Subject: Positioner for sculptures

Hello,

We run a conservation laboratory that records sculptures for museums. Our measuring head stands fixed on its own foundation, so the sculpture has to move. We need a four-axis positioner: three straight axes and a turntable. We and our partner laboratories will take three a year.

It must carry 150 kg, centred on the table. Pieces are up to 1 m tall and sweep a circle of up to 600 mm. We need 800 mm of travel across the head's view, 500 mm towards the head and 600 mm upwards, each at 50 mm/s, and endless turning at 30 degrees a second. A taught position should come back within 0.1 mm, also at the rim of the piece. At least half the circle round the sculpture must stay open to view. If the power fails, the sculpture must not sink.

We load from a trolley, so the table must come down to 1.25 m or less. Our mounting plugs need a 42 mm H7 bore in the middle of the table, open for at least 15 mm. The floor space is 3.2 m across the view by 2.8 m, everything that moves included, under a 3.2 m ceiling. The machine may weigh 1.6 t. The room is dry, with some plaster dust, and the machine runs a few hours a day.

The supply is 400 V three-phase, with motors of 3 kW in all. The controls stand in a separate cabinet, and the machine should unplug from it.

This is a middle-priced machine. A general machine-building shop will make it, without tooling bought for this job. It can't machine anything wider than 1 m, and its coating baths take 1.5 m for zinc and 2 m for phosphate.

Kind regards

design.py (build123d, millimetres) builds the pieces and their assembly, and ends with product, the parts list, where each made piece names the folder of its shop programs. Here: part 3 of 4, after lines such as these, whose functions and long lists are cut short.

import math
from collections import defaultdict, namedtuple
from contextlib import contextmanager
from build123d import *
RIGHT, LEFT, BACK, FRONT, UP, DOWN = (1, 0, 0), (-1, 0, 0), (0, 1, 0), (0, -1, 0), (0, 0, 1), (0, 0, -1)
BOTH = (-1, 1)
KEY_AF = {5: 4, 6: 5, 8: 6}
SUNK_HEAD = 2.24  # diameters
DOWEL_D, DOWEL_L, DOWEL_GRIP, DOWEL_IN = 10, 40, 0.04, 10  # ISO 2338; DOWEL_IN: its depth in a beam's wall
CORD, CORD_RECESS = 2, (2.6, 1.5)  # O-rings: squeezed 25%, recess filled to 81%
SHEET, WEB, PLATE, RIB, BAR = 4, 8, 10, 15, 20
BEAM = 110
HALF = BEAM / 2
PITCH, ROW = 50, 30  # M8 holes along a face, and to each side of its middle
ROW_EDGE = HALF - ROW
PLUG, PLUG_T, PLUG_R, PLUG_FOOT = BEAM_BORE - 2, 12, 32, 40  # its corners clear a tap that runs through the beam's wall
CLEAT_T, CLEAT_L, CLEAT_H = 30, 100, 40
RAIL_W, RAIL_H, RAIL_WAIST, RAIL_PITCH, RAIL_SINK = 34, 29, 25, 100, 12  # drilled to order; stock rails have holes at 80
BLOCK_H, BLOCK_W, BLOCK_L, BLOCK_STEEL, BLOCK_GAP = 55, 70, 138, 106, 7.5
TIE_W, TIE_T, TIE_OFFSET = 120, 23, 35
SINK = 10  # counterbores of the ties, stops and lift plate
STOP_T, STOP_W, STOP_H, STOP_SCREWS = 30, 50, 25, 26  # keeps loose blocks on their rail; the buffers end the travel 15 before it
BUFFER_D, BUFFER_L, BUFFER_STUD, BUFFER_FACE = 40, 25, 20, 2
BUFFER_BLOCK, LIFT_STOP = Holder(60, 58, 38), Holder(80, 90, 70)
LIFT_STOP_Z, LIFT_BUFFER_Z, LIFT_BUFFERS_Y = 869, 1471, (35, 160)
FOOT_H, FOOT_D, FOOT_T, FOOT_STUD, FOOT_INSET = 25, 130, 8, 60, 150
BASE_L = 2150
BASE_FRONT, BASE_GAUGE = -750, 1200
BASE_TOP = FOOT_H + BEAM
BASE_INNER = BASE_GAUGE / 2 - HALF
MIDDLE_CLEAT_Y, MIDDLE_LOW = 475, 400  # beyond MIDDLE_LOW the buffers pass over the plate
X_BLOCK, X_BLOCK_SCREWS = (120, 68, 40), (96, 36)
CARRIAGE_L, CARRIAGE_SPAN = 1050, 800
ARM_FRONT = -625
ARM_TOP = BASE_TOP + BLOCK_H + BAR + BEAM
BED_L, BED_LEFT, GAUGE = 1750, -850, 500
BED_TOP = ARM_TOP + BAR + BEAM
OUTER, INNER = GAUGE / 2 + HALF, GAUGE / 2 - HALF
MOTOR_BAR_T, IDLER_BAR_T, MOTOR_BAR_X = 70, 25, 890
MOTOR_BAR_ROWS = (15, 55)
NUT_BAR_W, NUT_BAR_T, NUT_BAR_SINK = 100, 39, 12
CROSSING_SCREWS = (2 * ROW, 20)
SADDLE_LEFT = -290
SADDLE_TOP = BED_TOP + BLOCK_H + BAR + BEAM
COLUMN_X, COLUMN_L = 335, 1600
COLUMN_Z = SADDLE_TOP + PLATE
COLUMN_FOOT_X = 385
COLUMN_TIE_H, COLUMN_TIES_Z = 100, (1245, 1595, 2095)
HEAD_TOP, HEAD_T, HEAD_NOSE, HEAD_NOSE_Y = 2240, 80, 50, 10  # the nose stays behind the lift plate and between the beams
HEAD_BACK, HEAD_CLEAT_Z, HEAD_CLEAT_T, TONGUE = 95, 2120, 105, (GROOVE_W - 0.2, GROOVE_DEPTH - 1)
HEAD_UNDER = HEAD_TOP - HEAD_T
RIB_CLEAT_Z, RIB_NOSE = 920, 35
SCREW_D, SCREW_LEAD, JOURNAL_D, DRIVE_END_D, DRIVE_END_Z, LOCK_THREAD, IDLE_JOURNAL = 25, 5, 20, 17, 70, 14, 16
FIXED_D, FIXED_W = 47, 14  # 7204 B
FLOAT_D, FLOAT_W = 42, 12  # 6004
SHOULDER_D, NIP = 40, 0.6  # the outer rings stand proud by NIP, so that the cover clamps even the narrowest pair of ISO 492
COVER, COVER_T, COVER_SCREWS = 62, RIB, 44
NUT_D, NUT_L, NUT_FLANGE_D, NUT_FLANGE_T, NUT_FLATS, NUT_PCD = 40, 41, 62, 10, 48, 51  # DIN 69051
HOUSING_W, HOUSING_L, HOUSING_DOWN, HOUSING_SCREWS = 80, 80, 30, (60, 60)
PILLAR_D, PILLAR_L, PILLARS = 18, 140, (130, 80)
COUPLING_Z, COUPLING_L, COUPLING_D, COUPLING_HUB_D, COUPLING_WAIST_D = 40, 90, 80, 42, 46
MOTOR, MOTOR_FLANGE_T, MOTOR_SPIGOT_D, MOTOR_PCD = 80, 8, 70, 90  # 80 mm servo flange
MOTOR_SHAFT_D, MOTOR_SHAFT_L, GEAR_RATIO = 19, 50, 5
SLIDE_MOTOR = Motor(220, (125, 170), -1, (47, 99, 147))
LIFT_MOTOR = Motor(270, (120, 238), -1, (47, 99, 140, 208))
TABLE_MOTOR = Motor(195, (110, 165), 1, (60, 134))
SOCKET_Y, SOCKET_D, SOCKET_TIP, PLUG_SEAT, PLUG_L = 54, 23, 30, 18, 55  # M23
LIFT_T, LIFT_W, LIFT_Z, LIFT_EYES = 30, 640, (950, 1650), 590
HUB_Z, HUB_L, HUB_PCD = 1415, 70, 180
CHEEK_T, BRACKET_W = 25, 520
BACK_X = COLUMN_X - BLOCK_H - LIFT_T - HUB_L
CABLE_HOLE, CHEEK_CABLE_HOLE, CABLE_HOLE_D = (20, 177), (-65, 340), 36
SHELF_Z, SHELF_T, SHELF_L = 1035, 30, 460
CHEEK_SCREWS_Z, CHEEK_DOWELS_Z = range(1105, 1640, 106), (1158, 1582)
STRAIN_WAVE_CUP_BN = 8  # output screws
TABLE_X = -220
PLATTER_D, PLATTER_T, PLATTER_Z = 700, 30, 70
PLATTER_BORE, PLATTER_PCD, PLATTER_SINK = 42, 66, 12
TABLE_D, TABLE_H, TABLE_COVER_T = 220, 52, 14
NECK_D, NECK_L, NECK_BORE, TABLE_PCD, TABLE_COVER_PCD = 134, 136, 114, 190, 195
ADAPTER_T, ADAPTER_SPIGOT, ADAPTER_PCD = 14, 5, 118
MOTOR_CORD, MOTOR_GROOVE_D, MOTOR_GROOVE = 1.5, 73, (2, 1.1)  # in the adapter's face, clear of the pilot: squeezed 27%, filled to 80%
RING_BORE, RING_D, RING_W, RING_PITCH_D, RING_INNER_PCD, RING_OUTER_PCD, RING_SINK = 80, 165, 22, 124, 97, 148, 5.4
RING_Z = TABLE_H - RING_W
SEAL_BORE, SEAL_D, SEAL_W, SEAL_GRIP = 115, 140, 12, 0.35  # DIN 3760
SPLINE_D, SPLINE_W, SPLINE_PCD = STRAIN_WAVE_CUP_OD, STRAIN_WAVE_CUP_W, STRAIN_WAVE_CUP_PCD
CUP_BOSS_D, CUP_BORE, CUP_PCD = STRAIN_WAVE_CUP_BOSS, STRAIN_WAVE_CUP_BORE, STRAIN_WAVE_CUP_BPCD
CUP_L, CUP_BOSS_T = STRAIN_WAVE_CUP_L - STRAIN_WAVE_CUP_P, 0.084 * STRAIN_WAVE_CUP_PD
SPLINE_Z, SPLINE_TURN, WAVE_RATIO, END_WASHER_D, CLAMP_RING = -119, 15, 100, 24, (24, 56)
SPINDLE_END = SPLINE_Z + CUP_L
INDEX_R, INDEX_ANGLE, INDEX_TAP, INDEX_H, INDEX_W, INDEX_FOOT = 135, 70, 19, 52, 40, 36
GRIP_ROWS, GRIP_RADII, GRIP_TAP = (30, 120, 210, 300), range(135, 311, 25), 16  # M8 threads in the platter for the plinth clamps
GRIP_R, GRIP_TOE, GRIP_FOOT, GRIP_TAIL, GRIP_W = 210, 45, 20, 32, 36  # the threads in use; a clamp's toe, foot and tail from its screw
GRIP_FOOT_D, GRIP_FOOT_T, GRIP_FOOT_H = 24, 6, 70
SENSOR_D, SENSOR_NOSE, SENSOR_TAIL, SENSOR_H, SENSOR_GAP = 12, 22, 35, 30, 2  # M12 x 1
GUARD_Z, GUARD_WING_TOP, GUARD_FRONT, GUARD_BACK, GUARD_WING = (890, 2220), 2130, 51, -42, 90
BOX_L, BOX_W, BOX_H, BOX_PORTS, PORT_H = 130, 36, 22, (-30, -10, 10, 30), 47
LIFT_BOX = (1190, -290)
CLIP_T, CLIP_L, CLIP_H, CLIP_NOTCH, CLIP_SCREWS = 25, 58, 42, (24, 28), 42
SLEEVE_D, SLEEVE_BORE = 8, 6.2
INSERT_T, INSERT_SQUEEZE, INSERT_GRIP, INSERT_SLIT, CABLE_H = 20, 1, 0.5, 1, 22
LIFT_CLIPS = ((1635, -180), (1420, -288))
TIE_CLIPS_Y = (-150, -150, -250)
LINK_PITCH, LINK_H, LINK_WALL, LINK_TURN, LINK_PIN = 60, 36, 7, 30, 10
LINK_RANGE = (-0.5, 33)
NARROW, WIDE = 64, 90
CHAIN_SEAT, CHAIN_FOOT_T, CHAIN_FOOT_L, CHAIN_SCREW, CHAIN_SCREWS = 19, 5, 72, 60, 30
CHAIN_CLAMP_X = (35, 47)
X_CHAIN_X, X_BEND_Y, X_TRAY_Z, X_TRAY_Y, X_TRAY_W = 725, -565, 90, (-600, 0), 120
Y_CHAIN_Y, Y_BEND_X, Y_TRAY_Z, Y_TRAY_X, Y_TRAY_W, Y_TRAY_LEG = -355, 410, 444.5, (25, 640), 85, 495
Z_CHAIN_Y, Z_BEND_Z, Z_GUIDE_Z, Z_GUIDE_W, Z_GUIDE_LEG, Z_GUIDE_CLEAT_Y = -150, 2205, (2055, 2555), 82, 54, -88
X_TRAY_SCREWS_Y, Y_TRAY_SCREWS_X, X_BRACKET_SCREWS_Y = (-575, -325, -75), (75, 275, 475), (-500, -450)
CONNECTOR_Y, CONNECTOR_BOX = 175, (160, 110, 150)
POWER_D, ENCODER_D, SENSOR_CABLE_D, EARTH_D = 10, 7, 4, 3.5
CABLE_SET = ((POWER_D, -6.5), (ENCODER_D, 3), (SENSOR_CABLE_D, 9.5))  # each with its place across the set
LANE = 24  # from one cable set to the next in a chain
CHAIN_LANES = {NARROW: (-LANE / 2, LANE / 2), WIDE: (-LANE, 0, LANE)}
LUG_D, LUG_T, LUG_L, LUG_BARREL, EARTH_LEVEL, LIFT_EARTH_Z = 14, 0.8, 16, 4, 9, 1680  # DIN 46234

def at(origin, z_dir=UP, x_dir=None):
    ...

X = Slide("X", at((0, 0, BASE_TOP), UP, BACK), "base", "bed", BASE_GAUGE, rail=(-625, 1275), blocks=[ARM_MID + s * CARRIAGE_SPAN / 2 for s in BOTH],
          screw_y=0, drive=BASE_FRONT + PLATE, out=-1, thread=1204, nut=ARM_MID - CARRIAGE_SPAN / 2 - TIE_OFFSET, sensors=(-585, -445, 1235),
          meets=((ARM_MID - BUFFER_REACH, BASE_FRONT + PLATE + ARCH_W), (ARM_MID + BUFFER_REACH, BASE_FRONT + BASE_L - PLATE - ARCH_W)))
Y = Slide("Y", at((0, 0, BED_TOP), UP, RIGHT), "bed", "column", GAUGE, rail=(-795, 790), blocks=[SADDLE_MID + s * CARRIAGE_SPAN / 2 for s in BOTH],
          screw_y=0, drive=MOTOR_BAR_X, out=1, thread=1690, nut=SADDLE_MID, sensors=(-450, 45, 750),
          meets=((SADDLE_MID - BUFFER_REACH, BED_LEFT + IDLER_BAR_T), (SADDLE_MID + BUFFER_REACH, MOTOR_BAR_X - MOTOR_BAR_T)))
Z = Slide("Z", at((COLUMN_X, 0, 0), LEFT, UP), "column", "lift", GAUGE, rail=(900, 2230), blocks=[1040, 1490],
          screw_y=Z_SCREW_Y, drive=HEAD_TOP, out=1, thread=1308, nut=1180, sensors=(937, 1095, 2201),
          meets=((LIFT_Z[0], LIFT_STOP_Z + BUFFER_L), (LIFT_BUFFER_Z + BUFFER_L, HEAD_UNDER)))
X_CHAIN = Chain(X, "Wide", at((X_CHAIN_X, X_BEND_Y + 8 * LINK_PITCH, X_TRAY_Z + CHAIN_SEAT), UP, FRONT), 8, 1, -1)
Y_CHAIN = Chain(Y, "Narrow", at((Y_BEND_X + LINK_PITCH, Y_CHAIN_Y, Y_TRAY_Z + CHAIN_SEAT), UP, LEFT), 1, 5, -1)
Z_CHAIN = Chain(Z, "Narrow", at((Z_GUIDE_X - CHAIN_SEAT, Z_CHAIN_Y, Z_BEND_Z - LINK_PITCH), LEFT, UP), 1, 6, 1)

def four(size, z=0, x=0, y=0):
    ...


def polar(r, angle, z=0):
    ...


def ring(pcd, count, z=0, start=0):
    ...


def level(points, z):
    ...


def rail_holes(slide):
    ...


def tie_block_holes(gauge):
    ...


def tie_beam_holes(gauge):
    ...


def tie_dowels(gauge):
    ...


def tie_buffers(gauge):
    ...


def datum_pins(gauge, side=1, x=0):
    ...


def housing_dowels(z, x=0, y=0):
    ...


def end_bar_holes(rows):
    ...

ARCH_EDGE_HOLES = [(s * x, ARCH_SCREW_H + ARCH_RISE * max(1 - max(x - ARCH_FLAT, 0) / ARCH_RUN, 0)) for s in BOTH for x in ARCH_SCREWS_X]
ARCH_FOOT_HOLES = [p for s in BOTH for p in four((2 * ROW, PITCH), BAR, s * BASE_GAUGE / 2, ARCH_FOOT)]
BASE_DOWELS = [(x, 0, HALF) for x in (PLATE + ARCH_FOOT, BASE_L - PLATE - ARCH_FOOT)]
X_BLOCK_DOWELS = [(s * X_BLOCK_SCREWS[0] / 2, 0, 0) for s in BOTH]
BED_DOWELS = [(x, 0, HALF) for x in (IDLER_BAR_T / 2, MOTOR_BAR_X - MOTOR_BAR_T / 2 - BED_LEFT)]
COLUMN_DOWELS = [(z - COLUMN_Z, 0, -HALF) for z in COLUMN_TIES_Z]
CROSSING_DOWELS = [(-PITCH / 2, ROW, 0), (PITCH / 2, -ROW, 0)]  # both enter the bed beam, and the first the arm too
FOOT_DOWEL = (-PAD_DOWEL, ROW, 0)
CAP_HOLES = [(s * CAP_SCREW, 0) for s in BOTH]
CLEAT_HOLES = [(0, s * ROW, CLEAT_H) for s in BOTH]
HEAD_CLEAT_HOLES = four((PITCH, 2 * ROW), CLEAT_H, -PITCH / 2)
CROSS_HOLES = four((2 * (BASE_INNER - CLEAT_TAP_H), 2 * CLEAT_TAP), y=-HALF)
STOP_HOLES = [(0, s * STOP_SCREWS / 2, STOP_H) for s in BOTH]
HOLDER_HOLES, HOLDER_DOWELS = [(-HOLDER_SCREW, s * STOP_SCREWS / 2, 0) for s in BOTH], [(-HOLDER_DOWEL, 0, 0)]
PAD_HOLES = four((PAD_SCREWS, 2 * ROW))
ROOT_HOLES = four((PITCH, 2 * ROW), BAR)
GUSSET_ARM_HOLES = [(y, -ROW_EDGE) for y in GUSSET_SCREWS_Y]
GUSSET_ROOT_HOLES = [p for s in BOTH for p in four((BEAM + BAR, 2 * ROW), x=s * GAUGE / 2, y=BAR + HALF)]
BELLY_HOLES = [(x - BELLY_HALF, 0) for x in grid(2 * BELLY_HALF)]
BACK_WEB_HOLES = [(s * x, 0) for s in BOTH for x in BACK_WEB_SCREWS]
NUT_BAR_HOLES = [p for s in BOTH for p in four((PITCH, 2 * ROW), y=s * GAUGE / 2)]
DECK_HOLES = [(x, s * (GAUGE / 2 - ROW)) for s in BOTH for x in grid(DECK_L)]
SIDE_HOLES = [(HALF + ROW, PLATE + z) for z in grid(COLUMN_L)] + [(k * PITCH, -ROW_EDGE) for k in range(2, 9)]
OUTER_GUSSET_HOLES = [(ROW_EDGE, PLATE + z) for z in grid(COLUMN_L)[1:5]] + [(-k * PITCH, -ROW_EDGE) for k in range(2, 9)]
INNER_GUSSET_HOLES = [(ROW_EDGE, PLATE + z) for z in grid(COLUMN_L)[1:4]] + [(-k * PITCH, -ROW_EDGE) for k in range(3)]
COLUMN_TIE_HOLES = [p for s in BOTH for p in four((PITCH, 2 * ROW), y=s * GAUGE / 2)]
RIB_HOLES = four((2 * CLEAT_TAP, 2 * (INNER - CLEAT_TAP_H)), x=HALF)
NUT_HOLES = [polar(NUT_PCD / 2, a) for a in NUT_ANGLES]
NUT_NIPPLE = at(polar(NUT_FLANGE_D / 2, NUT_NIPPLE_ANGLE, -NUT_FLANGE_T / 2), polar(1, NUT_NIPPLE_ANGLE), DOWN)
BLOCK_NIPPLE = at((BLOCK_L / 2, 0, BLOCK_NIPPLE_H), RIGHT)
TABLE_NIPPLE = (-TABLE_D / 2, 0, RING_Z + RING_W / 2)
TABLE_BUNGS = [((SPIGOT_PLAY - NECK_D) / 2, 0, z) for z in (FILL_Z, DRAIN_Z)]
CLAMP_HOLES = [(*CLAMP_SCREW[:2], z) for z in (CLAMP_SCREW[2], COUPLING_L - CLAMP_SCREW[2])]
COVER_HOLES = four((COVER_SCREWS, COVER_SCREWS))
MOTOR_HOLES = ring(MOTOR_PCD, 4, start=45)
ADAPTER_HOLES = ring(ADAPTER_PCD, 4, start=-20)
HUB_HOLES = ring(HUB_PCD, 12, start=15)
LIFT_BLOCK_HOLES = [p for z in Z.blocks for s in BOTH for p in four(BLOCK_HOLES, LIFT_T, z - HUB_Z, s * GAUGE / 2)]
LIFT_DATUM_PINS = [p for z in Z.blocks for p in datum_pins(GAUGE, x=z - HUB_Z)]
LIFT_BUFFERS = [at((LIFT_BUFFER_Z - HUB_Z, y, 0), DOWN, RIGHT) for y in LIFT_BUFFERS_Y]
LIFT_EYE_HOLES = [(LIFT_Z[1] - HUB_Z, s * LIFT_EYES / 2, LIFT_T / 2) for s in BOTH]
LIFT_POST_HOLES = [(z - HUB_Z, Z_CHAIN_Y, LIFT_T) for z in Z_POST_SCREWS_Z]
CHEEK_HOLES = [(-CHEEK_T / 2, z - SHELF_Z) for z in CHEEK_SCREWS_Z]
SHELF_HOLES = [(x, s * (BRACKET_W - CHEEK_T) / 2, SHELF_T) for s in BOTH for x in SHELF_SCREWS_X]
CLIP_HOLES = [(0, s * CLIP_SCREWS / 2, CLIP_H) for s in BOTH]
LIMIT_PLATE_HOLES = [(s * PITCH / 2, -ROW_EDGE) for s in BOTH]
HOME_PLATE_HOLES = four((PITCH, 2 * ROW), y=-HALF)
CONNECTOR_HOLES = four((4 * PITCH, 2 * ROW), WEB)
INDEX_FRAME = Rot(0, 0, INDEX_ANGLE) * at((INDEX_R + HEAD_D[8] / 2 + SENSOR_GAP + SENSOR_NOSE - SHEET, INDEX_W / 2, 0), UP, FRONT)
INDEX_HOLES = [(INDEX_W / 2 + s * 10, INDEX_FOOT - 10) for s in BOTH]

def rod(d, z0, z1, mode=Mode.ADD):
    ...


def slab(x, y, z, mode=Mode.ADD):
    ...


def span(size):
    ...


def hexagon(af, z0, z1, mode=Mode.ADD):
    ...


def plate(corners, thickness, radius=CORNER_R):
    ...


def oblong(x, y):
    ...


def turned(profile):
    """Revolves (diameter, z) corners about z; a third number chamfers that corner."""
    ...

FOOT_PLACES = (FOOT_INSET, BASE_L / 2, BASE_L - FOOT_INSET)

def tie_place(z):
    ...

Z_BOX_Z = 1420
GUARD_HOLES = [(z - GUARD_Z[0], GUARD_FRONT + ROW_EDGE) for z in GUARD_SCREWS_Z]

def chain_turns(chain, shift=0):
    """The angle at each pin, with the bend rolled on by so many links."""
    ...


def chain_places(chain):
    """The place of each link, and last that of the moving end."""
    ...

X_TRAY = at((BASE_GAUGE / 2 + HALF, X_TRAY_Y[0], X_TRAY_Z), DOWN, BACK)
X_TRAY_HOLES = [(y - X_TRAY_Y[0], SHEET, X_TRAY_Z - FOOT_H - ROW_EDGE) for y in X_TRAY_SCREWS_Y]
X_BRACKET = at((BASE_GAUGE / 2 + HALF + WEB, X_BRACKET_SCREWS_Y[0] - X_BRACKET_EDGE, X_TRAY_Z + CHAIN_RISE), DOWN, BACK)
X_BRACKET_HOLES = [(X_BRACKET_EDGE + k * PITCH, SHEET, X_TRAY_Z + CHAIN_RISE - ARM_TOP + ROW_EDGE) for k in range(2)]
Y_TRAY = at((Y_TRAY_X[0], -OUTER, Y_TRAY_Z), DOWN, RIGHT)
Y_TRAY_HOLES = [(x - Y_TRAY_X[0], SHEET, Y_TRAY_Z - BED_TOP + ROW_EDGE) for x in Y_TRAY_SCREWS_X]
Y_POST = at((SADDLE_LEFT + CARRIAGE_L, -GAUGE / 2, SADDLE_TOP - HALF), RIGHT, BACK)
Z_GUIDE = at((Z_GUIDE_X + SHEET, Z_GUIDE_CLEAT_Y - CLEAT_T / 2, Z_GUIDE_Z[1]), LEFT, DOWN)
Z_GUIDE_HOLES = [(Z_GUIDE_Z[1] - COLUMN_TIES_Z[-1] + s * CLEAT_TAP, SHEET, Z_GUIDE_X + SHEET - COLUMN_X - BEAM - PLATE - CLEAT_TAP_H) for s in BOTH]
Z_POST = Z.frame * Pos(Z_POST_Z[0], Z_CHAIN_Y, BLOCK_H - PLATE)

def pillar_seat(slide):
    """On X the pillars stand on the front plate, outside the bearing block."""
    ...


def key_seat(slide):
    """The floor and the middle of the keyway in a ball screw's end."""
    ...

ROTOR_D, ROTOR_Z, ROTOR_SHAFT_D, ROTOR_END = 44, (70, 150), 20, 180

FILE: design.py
def make_sunk_screw(d, length):
    with BuildPart() as p:
        turned([(0, -length), (d, -length, d / 10), (d, -(SUNK_HEAD - 1) * d / 2), (SUNK_HEAD * d, 0), (0, 0)])
        hexagon(KEY_AF[d] - 1, -0.44 * d, 0, Mode.SUBTRACT)
    return p.part


def make_thin_nut(d, af):
    with BuildPart() as p:
        hexagon(af, 0, d / 2)
        Hole(d / 2)
    return p.part


def make_chain_nut():
    with BuildPart() as p:
        hexagon(8, 0, 4.7)
        rod(7.5, 4.7, 6.2)  # nylon ring
        Hole(2.5)
    return p.part


def make_clip_sleeve():
    with BuildPart() as p:
        rod(SLEEVE_D, 0, CLIP_H)
        Hole(SLEEVE_BORE / 2)
    return p.part


def make_o_ring(bore, cord=CORD):
    with BuildPart() as p:
        Torus((bore + cord) / 2, cord / 2)
    return p.part


def make_earth_lug():
    with BuildPart() as p:
        rod(LUG_D, 0, LUG_T)
        slab((0, LUG_L), span(LUG_BARREL), (0, LUG_T))
        slab((LUG_L - 5, LUG_L), span(LUG_BARREL), (0, LUG_BARREL))  # crimped barrel
        Hole(4.2)
    return p.part


def make_dowel(length=DOWEL_L):
    with BuildPart() as p:
        turned([(0, 0), (DOWEL_D, 0, 1), (DOWEL_D, length, 1), (0, length)])
    return p.part


# The workpiece, as rows of (z, middle x, middle y, half size x, half size y)
STATUE_PLINTH, STATUE_TURN = (330, 270, 35), -18
STATUE_BODY = [(30, 5, 0, 160, 130), (80, 8, 0, 157, 128), (130, 8, 0, 120, 112), (190, 0, 0, 92, 100), (250, -8, 0, 78, 92), (350, -18, 0, 82, 92), (450, -22, 0, 80, 98),
               (550, -8, 0, 82, 102), (630, -10, 0, 73, 92), (730, -3, 0, 86, 104), (805, -8, 0, 80, 112), (855, 2, 0, 55, 60), (885, 8, 0, 45, 45)]
STATUE_ARM = [(410, -88, 92, 16, 14), (470, -95, 100, 32, 26), (550, -88, 108, 32, 28), (640, -65, 116, 37, 33), (740, -60, 118, 42, 37), (810, -55, 108, 42, 38), (845, -40, 80, 20, 20)]
STATUE_KNEE = [(170, -45, 35, 30, 30), (260, -82, 38, 36, 34), (345, -112, 40, 40, 38), (420, -82, 40, 44, 42), (510, -35, 35, 40, 40)]
STATUE_HEAD = [(860, 6, 0, 40, 40), (885, 8, 0, 66, 58), (920, 16, 0, 92, 80), (965, 20, 0, 100, 90), (1010, 20, 0, 91, 84), (1045, 18, 0, 64, 60), (1062, 18, 0, 24, 22)]


def make_statue():
    with BuildPart() as p:
        plate(oblong(span(STATUE_PLINTH[0] + 10), span(STATUE_PLINTH[1])), STATUE_PLINTH[2], 70)
        for rows, side in ((STATUE_BODY, 1), (STATUE_HEAD, 1), (STATUE_KNEE, 1), (STATUE_ARM, 1), (STATUE_ARM, -1)):
            for z, x, y, a, b in rows:
                with BuildSketch(Plane((x, side * y, z))):
                    with BuildLine():
                        Spline(*[(a * u, b * v) for u, v, _ in ring(2, 8)], periodic=True)
                    make_face()
            loft()
    return p.part


# ================================================================ Where each copy goes, in the order of assembly
PLACES, BODIES = defaultdict(list), defaultdict(list)
ORDER, JOINS, JOINTS, STOPS, COUPLES, LOOPS, DRIVES = [], [], [], [], [], [], []
SOCKETS, BOXES, CABLES = {}, {}, []
benches = [ORDER]


def spot(place, point=(0, 0, 0)):
    return [round(v, 3) for v in (place * Pos(*point)).position]


def heading(place, way=UP):
    return [round(v, 6) for v in (place * Pos(*way)).position - place.position]


def new(piece, place, body):
    PLACES[piece].append(place)
    BODIES[body].append(f"{piece}-{len(PLACES[piece])}")
    return BODIES[body][-1]


def step(names, way=UP, travel=60):
    benches[-1].append({"put": names, "from": list(way), "travel": travel})


def put(piece, place, body, way=UP, travel=60):
    """One copy, brought in along its own direction `way`."""
    name = new(piece, place, body)
    step([name], heading(place, way), travel)
    return name


def screw(size, place, points, body, way=UP, sink=0, kind="Screw", clear=2):
    names = [new(f"{kind} {size}", place * at(p, way) * Pos(0, 0, -sink), body) for p in points]
    step(names, heading(place, way), int(size.split("x")[1]) + sink + clear)


def fasten(piece, place, body, size, points, thickness, side=1, sink=0):
    """A plate with its screws, their heads on its top (side 1) or its underside (-1)."""
    name = put(piece, place, body, (0, 0, side), 30)
    screw(size, place, level(points, thickness if side > 0 else 0), body, (0, 0, side), sink)
    return name


def dowel(length, place, points, body, host, way=UP, depth=DOWEL_IN):
    """Pins pressed into the host, until their tips are `depth` behind these mouths."""
    piece = "Dowel" if length == DOWEL_L else f"Dowel {DOWEL_D}x{length}"
    names = [new(piece, place * at(p, way) * Pos(0, 0, -depth), body) for p in points]
    step(names, heading(place, way), length + depth)
    JOINS.extend([name, host, "press"] for name in names)


@contextmanager
def aside(group, **way_in):
    benches.append([])
    yield
    steps = benches.pop()
    benches[-1].extend([{"group": group, "steps": steps}, {"put": ["@" + group], **way_in}])


def coming(way, travel):
    return {"from": list(way), "travel": travel}


def hinge(name, on, place, way=UP, **more):
    JOINTS.append({"name": name, "type": "hinge", "on": on, "moves": name, "at": spot(place), "axis": heading(place, way), **more})


def upright(x, y, z, side, thickness):
    """The place of a plate that stands along x on the face at y, to that side of it."""
    return at((x, y + (thickness if side > 0 else 0), z), FRONT, RIGHT)


def beam_ends(place, length):
    return [place * at((0, 0, 0), LEFT, FRONT), place * at((length, 0, 0), RIGHT, BACK)]


def plugged_beam(piece, place, body, ends):
    name = put(piece, place, body)
    for end in ends:  # MAG welded and dressed flush before the beam is milled; the seam is not drawn
        JOINS.append([put("Beam plug", end * Pos(0, 0, -PLUG_T), body), name, "weld"])
    return name


def cap(ends, body):
    for end in ends:
        put("Beam cap", end, body)
        screw("M8x20", end, level(CAP_HOLES, WEB), body, kind="Sunk screw")


def cleat(place, body):
    fasten("Cleat", place, body, "M8x50", CLEAT_HOLES, CLEAT_H)


def travel_end(slide, end):
    """Where the buffers touch."""
    moving, standing = slide.meets[end > 0]
    return standing - moving


def end_stop(slide, end, moving, standing):
    STOPS.append({"joint": slide.name, "at": travel_end(slide, end), "between": [moving, standing]})


def lay_rails(slide):
    """Each rail is pushed against its shoulder and screwed down; a block runs on from each end, its nipple outward."""
    for side in BOTH:
        track = slide.frame * Pos(0, side * slide.gauge / 2)
        benches[-1].append({"put": [new(f"{slide.name} rail", track * Pos(slide.rail[0], 0), slide.on)], **against_datum(slide)})
        screw("M8x30", track, [(x, 0, RAIL_H) for x in rail_holes(slide)], slide.on, sink=RAIL_SINK)
        for end, x, rail_end, turn in zip(BOTH, slide.blocks, slide.rail, (180, 0)):
            block = track * Pos(x, 0) * Rot(0, 0, turn)
            put("Guide block", block, slide.moves, RIGHT, abs(rail_end - x) + BLOCK_L)
            put("Grease nipple", block * BLOCK_NIPPLE, slide.moves, travel=10)
            if slide is not Z:
                fasten("Rail stop", track * Pos(rail_end + end * STOP_T / 2, 0), slide.on, "M8x25", STOP_HOLES, STOP_H, sink=SINK)
    JOINTS.append({"name": slide.name, "type": "slide", "on": slide.on, "moves": slide.moves, "at": spot(slide.frame, (sum(slide.blocks) / 2, 0, RAIL_H)),
                   "axis": heading(slide.frame, RIGHT), "range": [travel_end(slide, end) for end in BOTH]})


def against_datum(slide):
    """The way of a rail or carriage: down onto its seat, then sideways until shoulder or pins bear."""
    return {"path": [[2 * v for v in heading(slide.frame, FRONT)], [200 * v for v in heading(slide.frame)]]}


def fit_buffer(place, body, host, piece="Buffer block", holder=BUFFER_BLOCK, size="M8x60"):
    dowel(20, place, HOLDER_DOWELS, body, host)
    fasten(piece, place, body, size, HOLDER_HOLES, holder.height, sink=SINK)
    return put("Buffer", place * at((0, 0, holder.axis), RIGHT), body, travel=BUFFER_STUD + 2)


def drive_frame(slide):
    return slide.frame * at((slide.drive, slide.screw_y, 0), (slide.out, 0, 0), (0, slide.out, 0))

def fit_ball_screw(slide):
    """The screw with its nut and nut housing, then the fixed bearings, lock nut and cover."""
    frame, turning = drive_frame(slide) * Pos(0, 0, NIP), f"{slide.name} screw"
    nut_place = slide.frame * at((slide.nut - HOUSING_L / 2, slide.screw_y, 0), RIGHT, BACK)
    with aside(f"{slide.name} ball screw", path=[[180 * v for v in heading(frame, DOWN)], [300 * v for v in heading(slide.frame)]]):
        pair = [new(f"{slide.name} ball screw", frame, turning), new(f"{slide.name} ball nut", nut_place, slide.moves)]
        step(pair)
        put("Angled nipple", nut_place * NUT_NIPPLE, slide.moves, travel=10)
        put("Nut housing", nut_place, slide.moves, travel=slide.thread)
        screw("M6x20", nut_place, level(NUT_HOLES, -NUT_FLANGE_T), slide.moves, DOWN)
    for k in (2, 1):  # back to back, push fits h5 and H7
        place = frame * Pos(0, 0, -k * FIXED_W)
        step([new("Fixed bearing inner ring", place, turning), new("Fixed bearing outer ring", place, slide.on)], heading(frame), 130)
    put("Lock nut", frame, turning, travel=100)
    put("Bearing cover", frame, slide.on, travel=100)
    screw("M6x25", frame, level(COVER_HOLES, COVER_T), slide.on)
    hinge(turning, slide.on, frame, (0, 0, slide.out))
    COUPLES.append({"follows": turning, "drive": slide.name, "ratio": -360 / SCREW_LEAD, "between": pair, "unit": True})


def fit_floating_bearing(slide):
    turning = f"{slide.name} screw"
    place = drive_frame(slide) * at((0, 0, NIP - 2 * FIXED_W - slide.thread), DOWN)
    step([new("Floating bearing inner ring", place, turning), new("Floating bearing outer ring", place, slide.on)], heading(place), 40)
    JOINS.append([put("Circlip", place * Pos(0, 0, FLOAT_W), turning, travel=30), f"{slide.name} ball screw-1", "snap"])


def plug_in(axis, place, motor, body):
    seats = [place * at((motor.swing * PLUG_SEAT, SOCKET_Y, z), (motor.swing, 0, 0)) for z in motor.sockets]
    for socket in seats:
        put("Motor plug", socket, body, travel=20)
    SOCKETS[axis] = [socket * Pos(0, 0, PLUG_L) for socket in seats]


def fit_motor(slide, kind, motor, spin, screw_torque):
    frame, turning, rotor = drive_frame(slide) * Pos(0, 0, pillar_seat(slide)), f"{slide.name} screw", f"{slide.name} rotor"
    coupling, flange = frame * Pos(0, 0, COUPLING_Z), frame * Pos(0, 0, PILLAR_L + PLATE)
    floor, middle = key_seat(slide)
    put("Key", drive_frame(slide) * at((floor, 0, middle + NIP), RIGHT, UP), turning, travel=10)
    hubs = put("Coupling", coupling, turning)
    for point in four(PILLARS):
        put("Pillar", frame * Pos(*point), slide.on, travel=20)
    fasten("Motor plate", frame * Pos(0, 0, PILLAR_L), slide.on, "M8x20", four(PILLARS), PLATE)
    parts = [new(f"{kind} motor case", flange * Rot(0, 0, spin), slide.on), new(f"{kind} motor rotor", flange, rotor), new(f"{kind} motor output", flange, turning)]
    step(parts, heading(frame), 80)
    screw("M6x16", flange, level(MOTOR_HOLES, MOTOR_FLANGE_T), slide.on)
    screw("M5x16", coupling, CLAMP_HOLES, turning, BACK, clear=COUPLING_HUB_D / 2)
    JOINS.extend([hubs, shaft, "clamp"] for shaft in (f"{slide.name} ball screw-1", parts[2]))
    plug_in(slide.name, flange * Rot(0, 0, spin), motor, slide.on)
    hinge(rotor, slide.on, flange * Pos(0, 0, ROTOR_Z[0]), (0, 0, slide.out))
    COUPLES.append({"follows": rotor, "drive": turning, "ratio": GEAR_RATIO, "between": parts[1:], "unit": True})
    thrust = 2 * math.pi * 0.9 / (SCREW_LEAD / 1000)  # N for each N m at the screw
    DRIVES.append({"joint": slide.name, "by": parts[:2], "rated": round(screw_torque * thrust, -2), "peak": round(11 * thrust, -2), "speed": 50, "brake": slide is Z})


def fit_nut_housing(slide, size, thickness, sink):
    """Two dowels take the nut's thrust, and four screws its moment. The screws hold the housing while the dowels are pressed in; on X a jack stands under it."""
    screw(size, slide.frame, four(HOUSING_SCREWS, BLOCK_H + thickness, slide.nut, slide.screw_y), slide.moves, sink=sink)
    dowel(DOWEL_L, slide.frame, housing_dowels(BLOCK_H, slide.nut, slide.screw_y), slide.moves, f"Nut housing-{len(PLACES['Nut housing'])}", depth=DOWEL_L / 2)


def build_carriage(slide, start, struck):
    """Two beams on two ties, set down on the blocks. These are tightened on their rails, through the beams: first the master's, then the others."""
    beams = [slide.frame * Pos(start, side * slide.gauge / 2, BLOCK_H + BAR + HALF) for side in BOTH]
    ties = [slide.frame * Pos(x, 0, BLOCK_H) * Rot(0, 0, turn) for x, turn in zip(slide.blocks, (180, 0))]
    with aside(f"{slide.name} carriage", **against_datum(slide)):
        for place in beams:
            plugged_beam("Carriage beam", place, slide.moves, beam_ends(place, CARRIAGE_L))
        for end, place, standing in zip(BOTH, ties, struck):
            with aside(f"{slide.name} tie {len(PLACES[slide.name + ' tie']) + 1}", **coming(DOWN, 60)):
                name = put(f"{slide.name} tie", place, slide.moves)
                dowel(30, place, tie_dowels(slide.gauge), slide.moves, name, UP, BAR)
                dowel(30, place, datum_pins(slide.gauge, end), slide.moves, name, DOWN, BAR)
                for holder in tie_buffers(slide.gauge):
                    end_stop(slide, end, fit_buffer(place * holder, slide.moves, name), standing)
            screw("M8x20", place, tie_beam_holes(slide.gauge), slide.moves, DOWN, SINK)
        if slide is Y:
            fasten("Nut bar", Y.frame * Pos(Y.nut, 0, BLOCK_H), Y.moves, "M8x20", NUT_BAR_HOLES, BAR, -1, SINK)
    for place in ties:
        screw("M8x20", place, tie_block_holes(slide.gauge), slide.moves, sink=SINK, clear=BEAM)
    return [end for place in beams for end in beam_ends(place, CARRIAGE_L)]


def cross_place(cleat_y, way):
    return at((0, cleat_y + way * CLEAT_T / 2, BASE_TOP), (0, way, 0), (-way, 0, 0))


def cross_plate(piece, place, thickness):
    """A plate between the base beams, on two cleats."""
    for side in BOTH:
        cleat(place * at((side * BASE_INNER, -HALF, -CLEAT_T / 2), (-side, 0, 0), UP), "base")
    fasten(piece, place, "base", f"M8x{thickness + 15}", CROSS_HOLES, thickness)


def build_base():
    ends = []
    for side in BOTH:
        place = X.frame * Pos(BASE_FRONT, side * BASE_GAUGE / 2, -HALF)
        ends += beam_ends(place, BASE_L)
        with aside(f"base beam {len(ends) // 2}", **coming(UP, 200)):
            dowel(20, place, BASE_DOWELS, "base", plugged_beam("Base beam", place, "base", ends[-2:]))
            for x in FOOT_PLACES:
                with aside(f"foot {len(PLACES['Levelling foot']) + 1}", **coming(DOWN, 60)):
                    put("Levelling foot", place * Pos(x, 0, -HALF - FOOT_H), "base")
                    put("Foot nut", place * at((x, 0, -HALF), DOWN), "base", DOWN)
    lay_rails(X)
    front, rear = cross_place(BASE_FRONT + PITCH / 2, -1), cross_place(BASE_FRONT + BASE_L - PITCH / 2, 1)
    flanges = [fasten("Arched flange", place * Rot(-90, 0, 0), "base", "M8x25", ARCH_FOOT_HOLES, BAR, sink=8) for place in (front, rear)]  # their dowels set the gauge
    for piece, place, thickness in (("Front plate", front, RIB), ("Rear plate", rear, PLATE)):
        cross_plate(piece, place, thickness)
        screw(f"M8x{thickness + 10}", place, level(ARCH_EDGE_HOLES, thickness), "base")
    with aside("X bearing block", **coming(BACK, 100)):
        dowel(30, front, X_BLOCK_DOWELS, "base", put("X bearing block", drive_frame(X), "base"), depth=RIB)
    screw("M8x30", front, four(X_BLOCK_SCREWS, RIB), "base")
    fit_sensors(X, -BASE_INNER, 1, ("Limit plate", "Home plate", "Limit plate"), -125)
    fit_ball_screw(X)
    cross_plate("Middle plate", cross_place(MIDDLE_CLEAT_Y, 1), RIB)
    fit_floating_bearing(X)
    fit_motor(X, "Slide", SLIDE_MOTOR, 90, 5)
    cap(build_carriage(X, ARM_FRONT, flanges), "bed")
    fit_nut_housing(X, "M8x25", TIE_T, SINK)
    cap(ends, "base")


def fit_arm_gussets(outward, travel):
    """The inner (-1) or outer (1) gusset of both arms; returns their places and the sides that they face."""
    gussets = [(at((arm * (BASE_GAUGE / 2 + outward * HALF) - WEB * (arm != outward), 0, ARM_TOP), RIGHT, BACK), arm * outward) for arm in BOTH]
    for place, face in gussets:
        shared = X_BRACKET_SCREWS_Y if face == outward == 1 else ()  # these also hold the chain bracket
        put("Arm gusset", place, "bed", (0, 0, face), travel)
        screw("M8x20", place, level([p for p in GUSSET_ARM_HOLES if p[0] not in shared], WEB * (face > 0)), "bed", (0, 0, face))
    return gussets


def build_bed():
    """Each beam comes down on its dowels; the root blocks are then pushed into the open corners, and the outer gussets close on them."""
    ends, beams = [], []
    gussets = fit_arm_gussets(-1, 30)
    for side in BOTH:
        place = Y.frame * Pos(BED_LEFT, side * GAUGE / 2, -HALF)
        crossings = [at((arm * BASE_GAUGE / 2, side * GAUGE / 2, ARM_TOP), UP, BACK) for arm in BOTH]
        ends += beam_ends(place, BED_L)
        with aside(f"bed beam {len(ends) // 2}", **coming(UP, 200)):
            beams.append((place, plugged_beam("Bed beam", place, "bed", ends[-2:])))
            for crossing in crossings:
                name = put("Crossing plate", crossing, "bed", DOWN)
                for length, point in zip((DOWEL_L, 30), CROSSING_DOWELS):
                    dowel(length, crossing, [point], "bed", name, DOWN, BAR + DOWEL_IN)
                screw("M8x20", crossing, four(CROSSING_SCREWS), "bed", DOWN, SINK)
        for arm, crossing in zip(BOTH, crossings):
            screw("M8x30", crossing, level(PAD_HOLES, BAR), "bed")
            for face in BOTH:
                root = crossing * at((face * HALF, 0, BAR + HALF), (face, 0, 0), (0, face, 0))
                step([new("Root block", root, "bed")], (arm, 0, 0), BEAM + BAR)
                screw("M8x30", root, ROOT_HOLES, "bed")
    for place, face in gussets + fit_arm_gussets(1, 260):
        screw("M8x20", place, level(GUSSET_ROOT_HOLES, WEB * (face > 0)), "bed", (0, 0, face))
    fasten("Belly web", upright(0, -OUTER, BED_TOP - HALF - ROW, -1, WEB), "bed", "M8x20", BELLY_HOLES, WEB)
    lay_rails(Y)
    fit_sensors(Y, INNER, -1, ("Home plate", "Limit plate", "Limit plate"), 325)

    def fit_end_bar(piece, frame, way, point, rows):
        bar = put(piece, frame, "bed", way, 120)
        for beam_place, host in beams:
            dowel(60, beam_place, [point], "bed", host)
        screw("M8x50", frame, end_bar_holes(rows), "bed", BACK, SINK)
        return bar

    motor_bar = fit_end_bar("Y motor bar", drive_frame(Y), BACK, BED_DOWELS[1], MOTOR_BAR_ROWS)
    fit_ball_screw(Y)
    idler_bar = fit_end_bar("Y idler bar", at((BED_LEFT, 0, BED_TOP), LEFT, FRONT), UP, BED_DOWELS[0], [IDLER_BAR_T / 2])
    fit_floating_bearing(Y)
    fit_motor(Y, "Slide", SLIDE_MOTOR, 0, 5)
    saddle_ends = build_carriage(Y, SADDLE_LEFT, (idler_bar, motor_bar))
    fit_nut_housing(Y, "M8x40", NUT_BAR_T, NUT_BAR_SINK)
    cap(saddle_ends[:1] + saddle_ends[2:], "column")  # the chain post closes the fourth end
    fasten("Back web", upright(0, OUTER, BED_TOP - ROW_EDGE, 1, WEB), "bed", "M8x20", BACK_WEB_HOLES, WEB, -1)
    cap(ends, "bed")


def build_column():
    fasten("Deck", Pos(SADDLE_LEFT, 0, SADDLE_TOP), "column", "M8x20", DECK_HOLES, PLATE)
    beams = []
    for side in BOTH:
        place, foot = Z.frame * Pos(COLUMN_Z, side * GAUGE / 2, -HALF), Pos(COLUMN_FOOT_X, side * GAUGE / 2, SADDLE_TOP)
        end = beam_ends(place, COLUMN_L)[0]
        with aside(f"column beam {len(beams) + 1}", **coming(UP, 100)):
            beams.append(plugged_beam("Column beam", place, "column", [end]))
            dowel(20, place, COLUMN_DOWELS, "column", beams[-1], DOWN)
            dowel(20, foot, [FOOT_DOWEL], "column", put("Column foot", foot, "column", DOWN), DOWN, PLATE)
            screw("M8x20", end, level(CAP_HOLES, PLATE), "column", kind="Sunk screw")
        screw("M8x20", foot, level(PAD_HOLES, PLATE), "column")
    for z in COLUMN_TIES_Z:  # their dowels set the gauge
        fasten("Column tie", tie_place(z), "column", "M8x20", COLUMN_TIE_HOLES, PLATE)
    for side in BOTH:
        fasten("Inner gusset", upright(COLUMN_X, side * INNER, SADDLE_TOP, -side, WEB), "column", "M8x20", INNER_GUSSET_HOLES, WEB, side)
        outside = upright(COLUMN_X, side * OUTER, SADDLE_TOP, side, WEB)
        fasten("Outer gusset", outside, "column", "M8x20", OUTER_GUSSET_HOLES, WEB, -side)
        fasten("Column side", outside, "column", "M8x20", SIDE_HOLES, WEB, -side)
        low, high = (at((COLUMN_X + HALF, side * INNER, z), (0, -side, 0), UP) for z in (RIB_CLEAT_Z, HEAD_CLEAT_Z))
        cleat(low, "column")
        fasten("Head cleat", high, "column", "M8x50", HEAD_CLEAT_HOLES, CLEAT_H)
    lay_rails(Z)
    for side, host in zip(BOTH, beams):  # when these touch, the table motor is still 19 above the deck
        end_stop(Z, -1, "Lift plate-1", fit_buffer(Z.frame * Pos(LIFT_STOP_Z, side * GAUGE / 2), "column", host, "Lift stop", LIFT_STOP, "M8x90"))
    fasten("Sensor guard", at((COLUMN_X - GUARD_FRONT, OUTER, GUARD_Z[0]), BACK, UP), "column", "M8x16", GUARD_HOLES, SHEET)
    fit_sensors(Z, OUTER, 1, (), Z_BOX_Z)
    put("Head block", Pos(COLUMN_X, 0, HEAD_TOP), "column")
    screw("M8x130", Pos(COLUMN_X, 0, HEAD_UNDER - HEAD_CLEAT_T), RIB_HOLES, "column", DOWN)
    fit_ball_screw(Z)
    fasten("Foot rib", Pos(COLUMN_X, 0, RIB_CLEAT_Z - CLEAT_T / 2 - RIB), "column", "M8x30", RIB_HOLES, RIB, -1)
    fit_floating_bearing(Z)
    fit_motor(Z, "Lift", LIFT_MOTOR, 90, 8)


LIFT = Z.frame * Pos(HUB_Z, 0, BLOCK_H)
TABLE = Pos(TABLE_X, 0, SHELF_Z + SHELF_T)


def build_lift():
    with aside("lift plate", **against_datum(Z)):
        name = put("Lift plate", LIFT, "lift")
        dowel(DOWEL_L, LIFT, LIFT_DATUM_PINS, "lift", name, DOWN, LIFT_T)
        put("Bracket hub", LIFT * Pos(0, 0, LIFT_T), "lift")
        screw("M8x35", LIFT, HUB_HOLES, "lift", DOWN, SINK)
        for holder in LIFT_BUFFERS:
            end_stop(Z, 1, fit_buffer(LIFT * holder, "lift", name), "Head block-1")
        put("Z chain post", Z_POST, "lift", DOWN)
        screw("M8x30", LIFT, LIFT_POST_HOLES, "lift", sink=SINK)
    screw("M8x30", LIFT, LIFT_BLOCK_HOLES, "lift", sink=SINK)
    fit_nut_housing(Z, "M8x30", LIFT_T, SINK)
    screw("M8x16", LIFT, LIFT_EYE_HOLES, "lift", RIGHT)  # they close the threads of the lifting eyes
    fit_box("C", Z.frame * Pos(*LIFT_BOX, BLOCK_H + LIFT_T), "lift")
    for z, y in LIFT_CLIPS:
        fit_clip(Z.frame * Pos(z, y, BLOCK_H + LIFT_T), "lift")
    back = fasten("Back plate", LIFT * Pos(0, 0, LIFT_T + HUB_L), "lift", "M8x35", HUB_HOLES, CHEEK_T, sink=5)
    for side, piece in zip(BOTH, ("Near cheek", "Far cheek")):
        edge = side * (BRACKET_W / 2 - CHEEK_T)
        dowel(DOWEL_L, Pos(BACK_X - CHEEK_T / 2, edge), [(0, 0, z) for z in CHEEK_DOWELS_Z], "lift", back, (0, side, 0), DOWEL_L / 2)
        fasten(piece, upright(BACK_X, edge, SHELF_Z, side, CHEEK_T), "lift", "M8x40", CHEEK_HOLES, CHEEK_T, -side)
    fasten("Shelf", Pos(TABLE_X, 0, SHELF_Z), "lift", "M8x35", SHELF_HOLES, SHELF_T, sink=SINK)


def build_table():
    gear, flange = TABLE * at((0, 0, SPLINE_Z + SPLINE_W), DOWN, RIGHT), TABLE * at((0, 0, -NECK_L - ADAPTER_T), DOWN, FRONT)
    adapter = TABLE * Pos(0, 0, -NECK_L - ADAPTER_T)
    with aside("table drive", path=[[0, 0, 200], [-500, 0, 0]]):
        put("Table housing", TABLE, "lift")
        put("Circular spline", gear * Rot(0, 0, SPLINE_TURN), "lift", DOWN, 200)
        screw("M5x25", gear, ring(SPLINE_PCD, 12, start=SPLINE_TURN), "lift", DOWN)
    screw("M8x45", TABLE, ring(TABLE_PCD, 6, -SHELF_T), "lift", DOWN, clear=NECK_L)
    with aside("spindle", **coming(UP, 200)):
        bearing = TABLE * Pos(0, 0, RING_Z)
        step([new("Table bearing outer ring", bearing, "lift"), new("Table bearing inner ring", bearing, "C")])
        put("Spindle", TABLE, "C", travel=160)
        screw("M5x25", TABLE, ring(RING_INNER_PCD, 10, PLATTER_Z), "C", sink=6)
        cup = put("Flexspline", gear, "C")
        fasten("Clamp ring", TABLE * Pos(0, 0, SPINDLE_END - CUP_BOSS_T - SHEET), "C", "M8x25", ring(CUP_PCD, STRAIN_WAVE_CUP_BN), SHEET, -1)
    screw("M5x25", TABLE, ring(RING_OUTER_PCD, 10, TABLE_H), "lift", sink=RING_SINK)
    with aside("table motor", path=[[0, 0, -55], [-400, 0, 0]]):
        motor = [new("Table motor case", flange, "lift"), new("Table motor rotor", flange, "C rotor")]
        step(motor)
        put("Motor O-ring", adapter * Pos(0, 0, MOTOR_GROOVE[1] / 2), "lift")
        put("Motor adapter", adapter, "lift")
        screw("M6x16", flange, level(MOTOR_HOLES, MOTOR_FLANGE_T), "lift", clear=TABLE_MOTOR.length)
        put("Adapter O-ring", adapter * Pos(0, 0, ADAPTER_T + CORD_RECESS[1] / 2), "lift")
        wave = put("Wave generator", gear, "C rotor", DOWN)
        fasten("End washer", gear * Pos(0, 0, -SHEET), "C rotor", "M6x20", [(0, 0)], SHEET, -1)
    screw("M6x25", adapter, ADAPTER_HOLES, "lift", DOWN, clear=TABLE_MOTOR.length)
    plug_in("C", flange, TABLE_MOTOR, "lift")
    put("Cover O-ring", TABLE * Pos(0, 0, TABLE_H - CORD_RECESS[1] / 2), "lift")
    cover = fasten("Table cover", TABLE * Pos(0, 0, TABLE_H), "lift", "M5x20", ring(TABLE_COVER_PCD, 6, start=30), TABLE_COVER_T, sink=6)
    JOINS.append([put("Shaft seal", TABLE * Pos(0, 0, TABLE_H + TABLE_COVER_T - SEAL_W), "lift"), cover, "press"])
    put("Grease nipple", TABLE * at(TABLE_NIPPLE, LEFT), "lift", travel=10)
    for point in TABLE_BUNGS:  # 130 g of strain wave grease pack the reducer and half the room under it, and are changed through these two
        put("Screw plug", TABLE * at(point, LEFT), "lift", travel=15)
    fasten("Index bracket", TABLE * INDEX_FRAME, "lift", "M6x16", INDEX_HOLES, SHEET)
    fit_sensor(INDEX_SENSOR, "lift")
    with aside("platter", path=[[0, 0, 60], [-500, 0, 0]]):
        put("Platter", TABLE * Pos(0, 0, PLATTER_Z), "C")
        put("Index nut", TABLE * at(polar(INDEX_R, INDEX_ANGLE, PLATTER_Z), DOWN), "C")
        screw("M8x30", TABLE, [polar(INDEX_R, INDEX_ANGLE, INDEX_H + 4)], "C", DOWN)  # its head passes the index sensor
    screw("M8x30", TABLE, ring(PLATTER_PCD, 6, PLATTER_Z + PLATTER_T), "C", sink=PLATTER_SINK)
    hinge("C", "lift", TABLE * Pos(0, 0, RING_Z + RING_W / 2))
    hinge("C rotor", "lift", flange * Pos(0, 0, ROTOR_Z[0]), DOWN)
    COUPLES.append({"follows": "C rotor", "drive": "C", "ratio": -WAVE_RATIO, "between": [wave, cup], "unit": True})
    DRIVES.append({"joint": "C", "by": motor, "rated": 50, "peak": 150, "speed": 30})


def fit_clamps():
    """Four clamps hold the sculpture by its plinth; their screws are tightened to 2 N m."""
    height = STATUE_PLINTH[2]
    for k, turn in enumerate(GRIP_ROWS, 1):
        place = TABLE * Pos(0, 0, PLATTER_Z + PLATTER_T) * Rot(0, 0, turn) * Pos(GRIP_R, 0, height)
        with aside(f"plinth clamp {k}", **coming(UP, 60)):
            put("Plinth clamp", place, "C")
            put("Clamp foot", place * Pos(GRIP_FOOT, 0, -height), "C", DOWN, GRIP_FOOT_H)
            put("Clamp nut", place * Pos(GRIP_FOOT, 0, RIB), "C", travel=30)
        screw("M8x60", place, [(0, 0, RIB)], "C")


INDEX_SENSOR = TABLE * INDEX_FRAME * at((INDEX_W / 2, SHEET, INDEX_H), BACK)


def fit_sensor(place, body):
    put("Sensor nut", place * at((0, 0, -SHEET), DOWN), body, travel=8)
    put("Sensor", place, body, travel=30)


def fit_clip(place, body):
    put("Clip insert", place * at((-INSERT_T / 2, 0, 0), RIGHT, BACK), body, BACK)
    put("Cable clip", place, body)
    for point in level(CLIP_HOLES, 0):
        put("Clip sleeve", place * Pos(*point), body)
    screw("M6x50", place, CLIP_HOLES, body)


def fit_box(name, place, body):
    BOXES[name] = place
    fasten("Junction box", place, body, "M8x35", [(s * PITCH, 0) for s in BOTH], BOX_H)


def route(body, corners, radius):
    """A cable's way through these corners, each one rounded."""
    points = [Vector(*c) for c in corners]
    ways = [(b - a).normalized() for a, b in zip(points, points[1:])]
    marks = [(points[0], ways[0])]
    for k, (a, b) in enumerate(zip(ways, ways[1:]), 1):
        room = [(points[j] - points[k]).length * (0.95 if j in (0, len(ways)) else 0.48) for j in (k - 1, k + 1)]
        cut = min(radius * math.tan(math.radians(a.get_angle(b)) / 2), *room)
        marks += [(points[k] - a * cut, a), (points[k] + b * cut, b)]
    marks.append((points[-1], ways[-1]))
    return [[body, [round(v, 2) for v in p], [round(v, 4) for v in way]] for p, way in marks]


def cable(d, *ways):
    finish = {POWER_D: "#c0281e plastic", ENCODER_D: "light grey plastic", SENSOR_CABLE_D: "black plastic", EARTH_D: "green and yellow plastic"}[d]
    CABLES.append({"d": d, "finish": finish, "through": [mark for way in ways for mark in way]})


def fit_sensors(slide, face_y, out, plates, box_x):
    """Two limit sensors, 9 mm before the buffers (6 on Z), and a home sensor look at the guide blocks; their leads run along the beam to a junction box."""
    def on_face(x):
        return slide.frame * at((x, face_y, 0), (0, out, 0), (-out, 0, 0))

    for x, piece in zip(slide.sensors, plates):
        fasten(piece, on_face(PITCH * round(x / PITCH)), slide.on, "M8x16", HOME_PLATE_HOLES if piece == "Home plate" else LIMIT_PLATE_HOLES, SHEET)
    box_h, box_out = (-HALF - ROW, 0) if plates else (-ROW_EDGE, SHEET)
    fit_box(slide.name, on_face(box_x) * Pos(0, box_h, box_out), slide.on)
    for k, (x, port) in enumerate(zip(slide.sensors, BOX_PORTS)):
        fit_sensor(on_face(x) * Pos(0, SENSOR_H, SHEET), slide.on)
        way, lane, end = math.copysign(1, box_x - x), 8 + 5 * k, box_x + port
        corners = [(x, SHEET + SENSOR_TAIL, SENSOR_H), (x, 60, SENSOR_H), (x + way * 40, 60, 10), (x + way * 80, lane, 10),
                   (end - way * 70, lane, 10), (end - way * 30, 55, 10), (end, 75, box_h), (end, box_out + PORT_H, box_h)]
        cable(SENSOR_CABLE_D, route(slide.on, [spot(slide.frame, (u, face_y + out * v, w)) for u, v, w in corners], 20))


def link_bodies(chain):
    return [f"{chain.slide.name} chain {k}" for k in range(1, len(chain_turns(chain)))]


def fit_chain_end(chain, end):
    place, piece, body = (chain.frame, "fixed end", chain.slide.on) if end < 0 else (chain_places(chain)[-1], "moving end", chain.slide.moves)
    name = f"{chain.size} chain {piece}"
    clamp = place * Pos(end * sum(CHAIN_CLAMP_X) / 2, 0) * Rot(0, 0, 180 if chain is Y_CHAIN else 0)  # in the Y chain the sets lie the other way round
    step([new(name, place, body), new(f"{name} cable clamp", clamp, body)], heading(place, (0, 0, -end)), 10)
    floor = end * (CHAIN_SEAT - CHAIN_FOOT_T)
    holes, on_sheet = [(end * CHAIN_SCREW, s * CHAIN_SCREWS / 2, floor) for s in BOTH], end < 0 or chain is X_CHAIN
    screw("M5x16" if on_sheet else "M5x12", place, holes, body, (0, 0, -end), kind="Sunk screw", clear=LINK_H - 2)
    if on_sheet:
        for point in level(holes, end * (CHAIN_SEAT + SHEET)):
            put("Chain nut", place * at(point, (0, 0, end)), body, travel=10)


def lay_chain(chain):
    """Screws down the moving end and snaps the links together between the two ends."""
    slide, places = chain.slide, chain_places(chain)
    fit_chain_end(chain, 1)
    bodies = link_bodies(chain)
    for before, body, place, turn in zip([slide.on, *bodies], bodies, places, chain_turns(chain)):
        benches[-1].append({"put": [new(f"{chain.size} chain link", place, body)], "in_place": "opened"})  # the side plates spring over the pins
        hinge(body, before, place, FRONT, range=[limit - turn for limit in LINK_RANGE], limp=True)
    LOOPS.append({"between": [bodies[-1], slide.moves], "at": spot(places[-1]), "axis": heading(places[-1], FRONT)})


def through(chain, lane, up=0):
    """A cable's way through a chain, from the fixed end to the moving one."""
    return [[body, spot(place, (LINK_PITCH / 2, lane, up)), heading(place, RIGHT)] for body, place in zip(link_bodies(chain), chain_places(chain))]


def inlet(chain, lane, lead, up=0):
    return [spot(chain.frame, (-x, lane, up)) for x in (CHAIN_FOOT_L + lead, CHAIN_CLAMP_X[1])]


def outlet(chain, lane, lead, up=0):
    return [spot(chain_places(chain)[-1], (x, lane, up)) for x in (CHAIN_CLAMP_X[1], CHAIN_FOOT_L + lead)]


def into(place, lead, point=(0, 0, 0)):
    return [spot(place * Pos(*point), (0, 0, z)) for z in (lead, 0)]


def fit_angle(piece, place, holes, body, size="M8x16"):
    put(piece, place, body, BACK)
    screw(size, place, holes, body, BACK)

def build_cable_ways():
    fasten("Connector box", at((BASE_GAUGE / 2 + HALF, CONNECTOR_Y, BASE_TOP - HALF), RIGHT, BACK), "base", "M8x20", CONNECTOR_HOLES, WEB)
    for piece, place, holes, chain in (("X chain tray", X_TRAY, X_TRAY_HOLES, X_CHAIN), ("Y chain tray", Y_TRAY, Y_TRAY_HOLES, Y_CHAIN)):
        fit_angle(piece, place, holes, chain.slide.on)
        fit_chain_end(chain, -1)
    fit_angle("X chain bracket", X_BRACKET, X_BRACKET_HOLES, "bed", "M8x25")
    root = at((COLUMN_X + BEAM + PLATE, Z_GUIDE_CLEAT_Y, COLUMN_TIES_Z[-1]), RIGHT, BACK)
    with aside("Z chain guide", **coming(RIGHT, 60)):
        put("Cleat", root, "column")
        fit_angle("Z chain guide", Z_GUIDE, Z_GUIDE_HOLES, "column")
        fit_chain_end(Z_CHAIN, -1)
    screw("M8x50", root, CLEAT_HOLES, "column")
    fasten("Y chain post", Y_POST, "column", "M8x30", CAP_HOLES, BAR)
    for y, z in zip(TIE_CLIPS_Y, COLUMN_TIES_Z):
        fit_clip(at((COLUMN_X + BEAM + PLATE, y, z), RIGHT, DOWN), "column")
    for chain in (X_CHAIN, Y_CHAIN, Z_CHAIN):
        lay_chain(chain)


def pull_cables():
    """Each axis has a set of three cables side by side: power, encoder and sensors."""
    wall = CONNECTOR_Y - CONNECTOR_BOX[0] / 2
    trunk = {name: (BOX_PORTS[-1] * (1 if name in "YC" else -1), 0, PORT_H) for name in "XYZC"}
    hole_z, hole_y = HUB_Z + CABLE_HOLE[0], CABLE_HOLE[1]
    cheek_x, cheek_z = BACK_X + CHEEK_CABLE_HOLE[0], SHELF_Z + CHEEK_CABLE_HOLE[1]
    tie_x = COLUMN_X + BEAM + PLATE + CABLE_H
    for k, (d, e) in enumerate(CABLE_SET):
        def from_base(lane):
            end = inlet(X_CHAIN, lane, 0)[1]
            return route("base", [(end[0], wall, end[2]), end], 0) + through(X_CHAIN, lane)

        def to_column(lane):
            hump = [(690 + lane / 2, Y_CHAIN_Y + lane, 490), (620, Y_CHAIN_Y + lane, 500)]
            return from_base(lane - LANE / 2) + route("bed", outlet(X_CHAIN, lane - LANE / 2, 60 + lane) + hump + inlet(Y_CHAIN, -lane, 15), 60) + through(Y_CHAIN, -lane)

        first, second = (lane + e for lane in CHAIN_LANES[NARROW])
        down_lift = [(228, LIFT_CLIPS[0][1] + e, 1690), (228, LIFT_CLIPS[0][1] + e, 1590), (228, LIFT_CLIPS[1][1] + e, 1470), (228, LIFT_CLIPS[1][1] + e, 1370)]
        up_column = [(830 - e, -190 - e, 668 - 1.5 * e), (700, Z_CHAIN_Y + e, 700 - 1.5 * e), (tie_x, Z_CHAIN_Y + e, 1100), (tie_x, Z_CHAIN_Y + e, 1850)]
        to_lift = to_column(second) + route("column", outlet(Y_CHAIN, -second, 68 - e) + up_column + inlet(Z_CHAIN, first, 120), 70) + through(Z_CHAIN, first)
        if d == SENSOR_CABLE_D:
            cable(d, route("base", [(690, wall, 50), (690, 45, 50), (690, -5, 12), (440, -60, 12)] + into(BOXES["X"], 55, trunk["X"]), 20))
            cable(d, from_base(LANE + e), route("bed", outlet(X_CHAIN, LANE + e, 30) + [(750, -340, 325), (730, -100, 325), (700, 0, 380), (480, 40, 380)] + into(BOXES["Y"], 60, trunk["Y"]), 40))
            cable(d, to_column(first), route("column", outlet(Y_CHAIN, -first, 92 - e) + [(830, 340, 690), (420, 335, 900), (400, 335, 1330), (390, 395, 1400)] + into(BOXES["Z"], 40, trunk["Z"]), 40))
            cable(d, to_lift, route("lift", outlet(Z_CHAIN, first, 20) + down_lift + [(170, -290, 1290)] + into(BOXES["C"], 33, trunk["C"]), 30))
            continue
        x_plug, y_plug, z_plug, c_plug = (SOCKETS[axis][k] for axis in "XYZC")
        x_end, y_end, c_end = spot(x_plug), spot(y_plug), spot(c_plug)
        floor = [(790, wall, 60 + 2 * e), (790, 30, 60 + 2 * e), (830 + e, -150, 8), (820 + e, -750, 8), (480 + e, -1330 - e, 8), (-200 - e, -1330 - e, 8), (-200 - e, x_end[1], 8)]
        cable(d, route("base", floor + into(x_plug, x_end[2] - 8), 200))
        sag = [(1000, -300 - e, 290), (y_end[0] + 20, -200, 340)]
        cable(d, from_base(LANE + e), route("bed", outlet(X_CHAIN, LANE + e, 60 - e) + sag + into(y_plug, 110), 120))
        up_side = [(855 - e, -240 - e, 712 - 1.5 * e), (620, -220 + e, 740 - 1.5 * e), (678, -288 + e, 1380), (tie_x, TIE_CLIPS_Y[-1] + e, 1930), (tie_x, TIE_CLIPS_Y[-1] + e, 2190),
                   (585, -200 + e, 2280), (590 + e, -60, 2440)]
        cable(d, to_column(first), route("column", outlet(Y_CHAIN, -first, 92 - e) + up_side + into(z_plug, 80), 200))
        round_hub = [(222, -150, 1265 + e), (222, 110, 1255 + e), (228, hole_y - e, 1340), (228, hole_y - e, hole_z), (115, hole_y - e, hole_z)]
        round_cheek = [(cheek_x + e, 190, cheek_z), (cheek_x + e, 310, cheek_z), (cheek_x + e, 290, 1000), (40 + e, 290, 860), (0, 0 - e, c_end[2]), (-40, -170 - e, c_end[2] - 10)]
        cable(d, to_lift, route("lift", outlet(Z_CHAIN, first, 20) + down_lift + round_hub + round_cheek + into(c_plug, 90), 70))
    cable(SENSOR_CABLE_D, route("lift", into(INDEX_SENSOR, 25, (0, 0, SENSOR_TAIL))[::-1] + [(-60, 215, 1075), (60, 180, 1075), (120, 0, 1050), (215, -150, 1050), (215, -290, 1080), (170, -290, 1110)]
                                + into(BOXES["C"], 33, (BOX_PORTS[0], 0, PORT_H)), 25))


def earth_frame():
    """A 2.5 mm2 wire earths the base, and one through each chain the next link. Each lug has a screw of its own, on a bare spot."""
    def lug(body, point, face, toward):
        place = at(point, face, toward)
        fasten("Earth lug", place, body, "M8x10", [(0, 0)], LUG_T)
        return [spot(place, (LUG_L + x, 0, LUG_BARREL / 2)) for x in (0, 18)]

    def across(chain, leave, arrive):
        cable(EARTH_D, route(chain.slide.on, leave + inlet(chain, 0, 25, EARTH_LEVEL), 15), through(chain, 0, EARTH_LEVEL),
              route(chain.slide.moves, outlet(chain, 0, 25, EARTH_LEVEL) + arrive[::-1], 15))

    side, wall, bed_row = BASE_GAUGE / 2 + HALF, CONNECTOR_Y - CONNECTOR_BOX[0] / 2, BED_TOP - ROW_EDGE
    cable(EARTH_D, route("base", lug("base", (side, 25, FOOT_H + ROW_EDGE), RIGHT, UP) + [(695, 25, 84), (695, wall, 84)], 15))
    across(X_CHAIN, lug("base", (side, 25, BASE_TOP - ROW_EDGE), RIGHT, UP) + [(X_CHAIN_X, 50, 145)], lug("bed", (X_CHAIN_X, -OUTER, bed_row), FRONT, DOWN) + [(X_CHAIN_X, -335, 335)])
    across(Y_CHAIN, lug("bed", (775, -OUTER, bed_row), FRONT, UP) + [(720, Y_CHAIN_Y, 505), (620, Y_CHAIN_Y, 512)],
           lug("column", (735, ROW - GAUGE / 2, SADDLE_TOP), UP, RIGHT) + [(805, -250, 645)])
    across(Z_CHAIN, lug("column", (COLUMN_X + HALF + ROW, -INNER, 1970), BACK, RIGHT) + [(470, -175, 1990)], lug("lift", (COLUMN_X - BLOCK_H, Z_CHAIN_Y, LIFT_EARTH_Z), LEFT, UP))
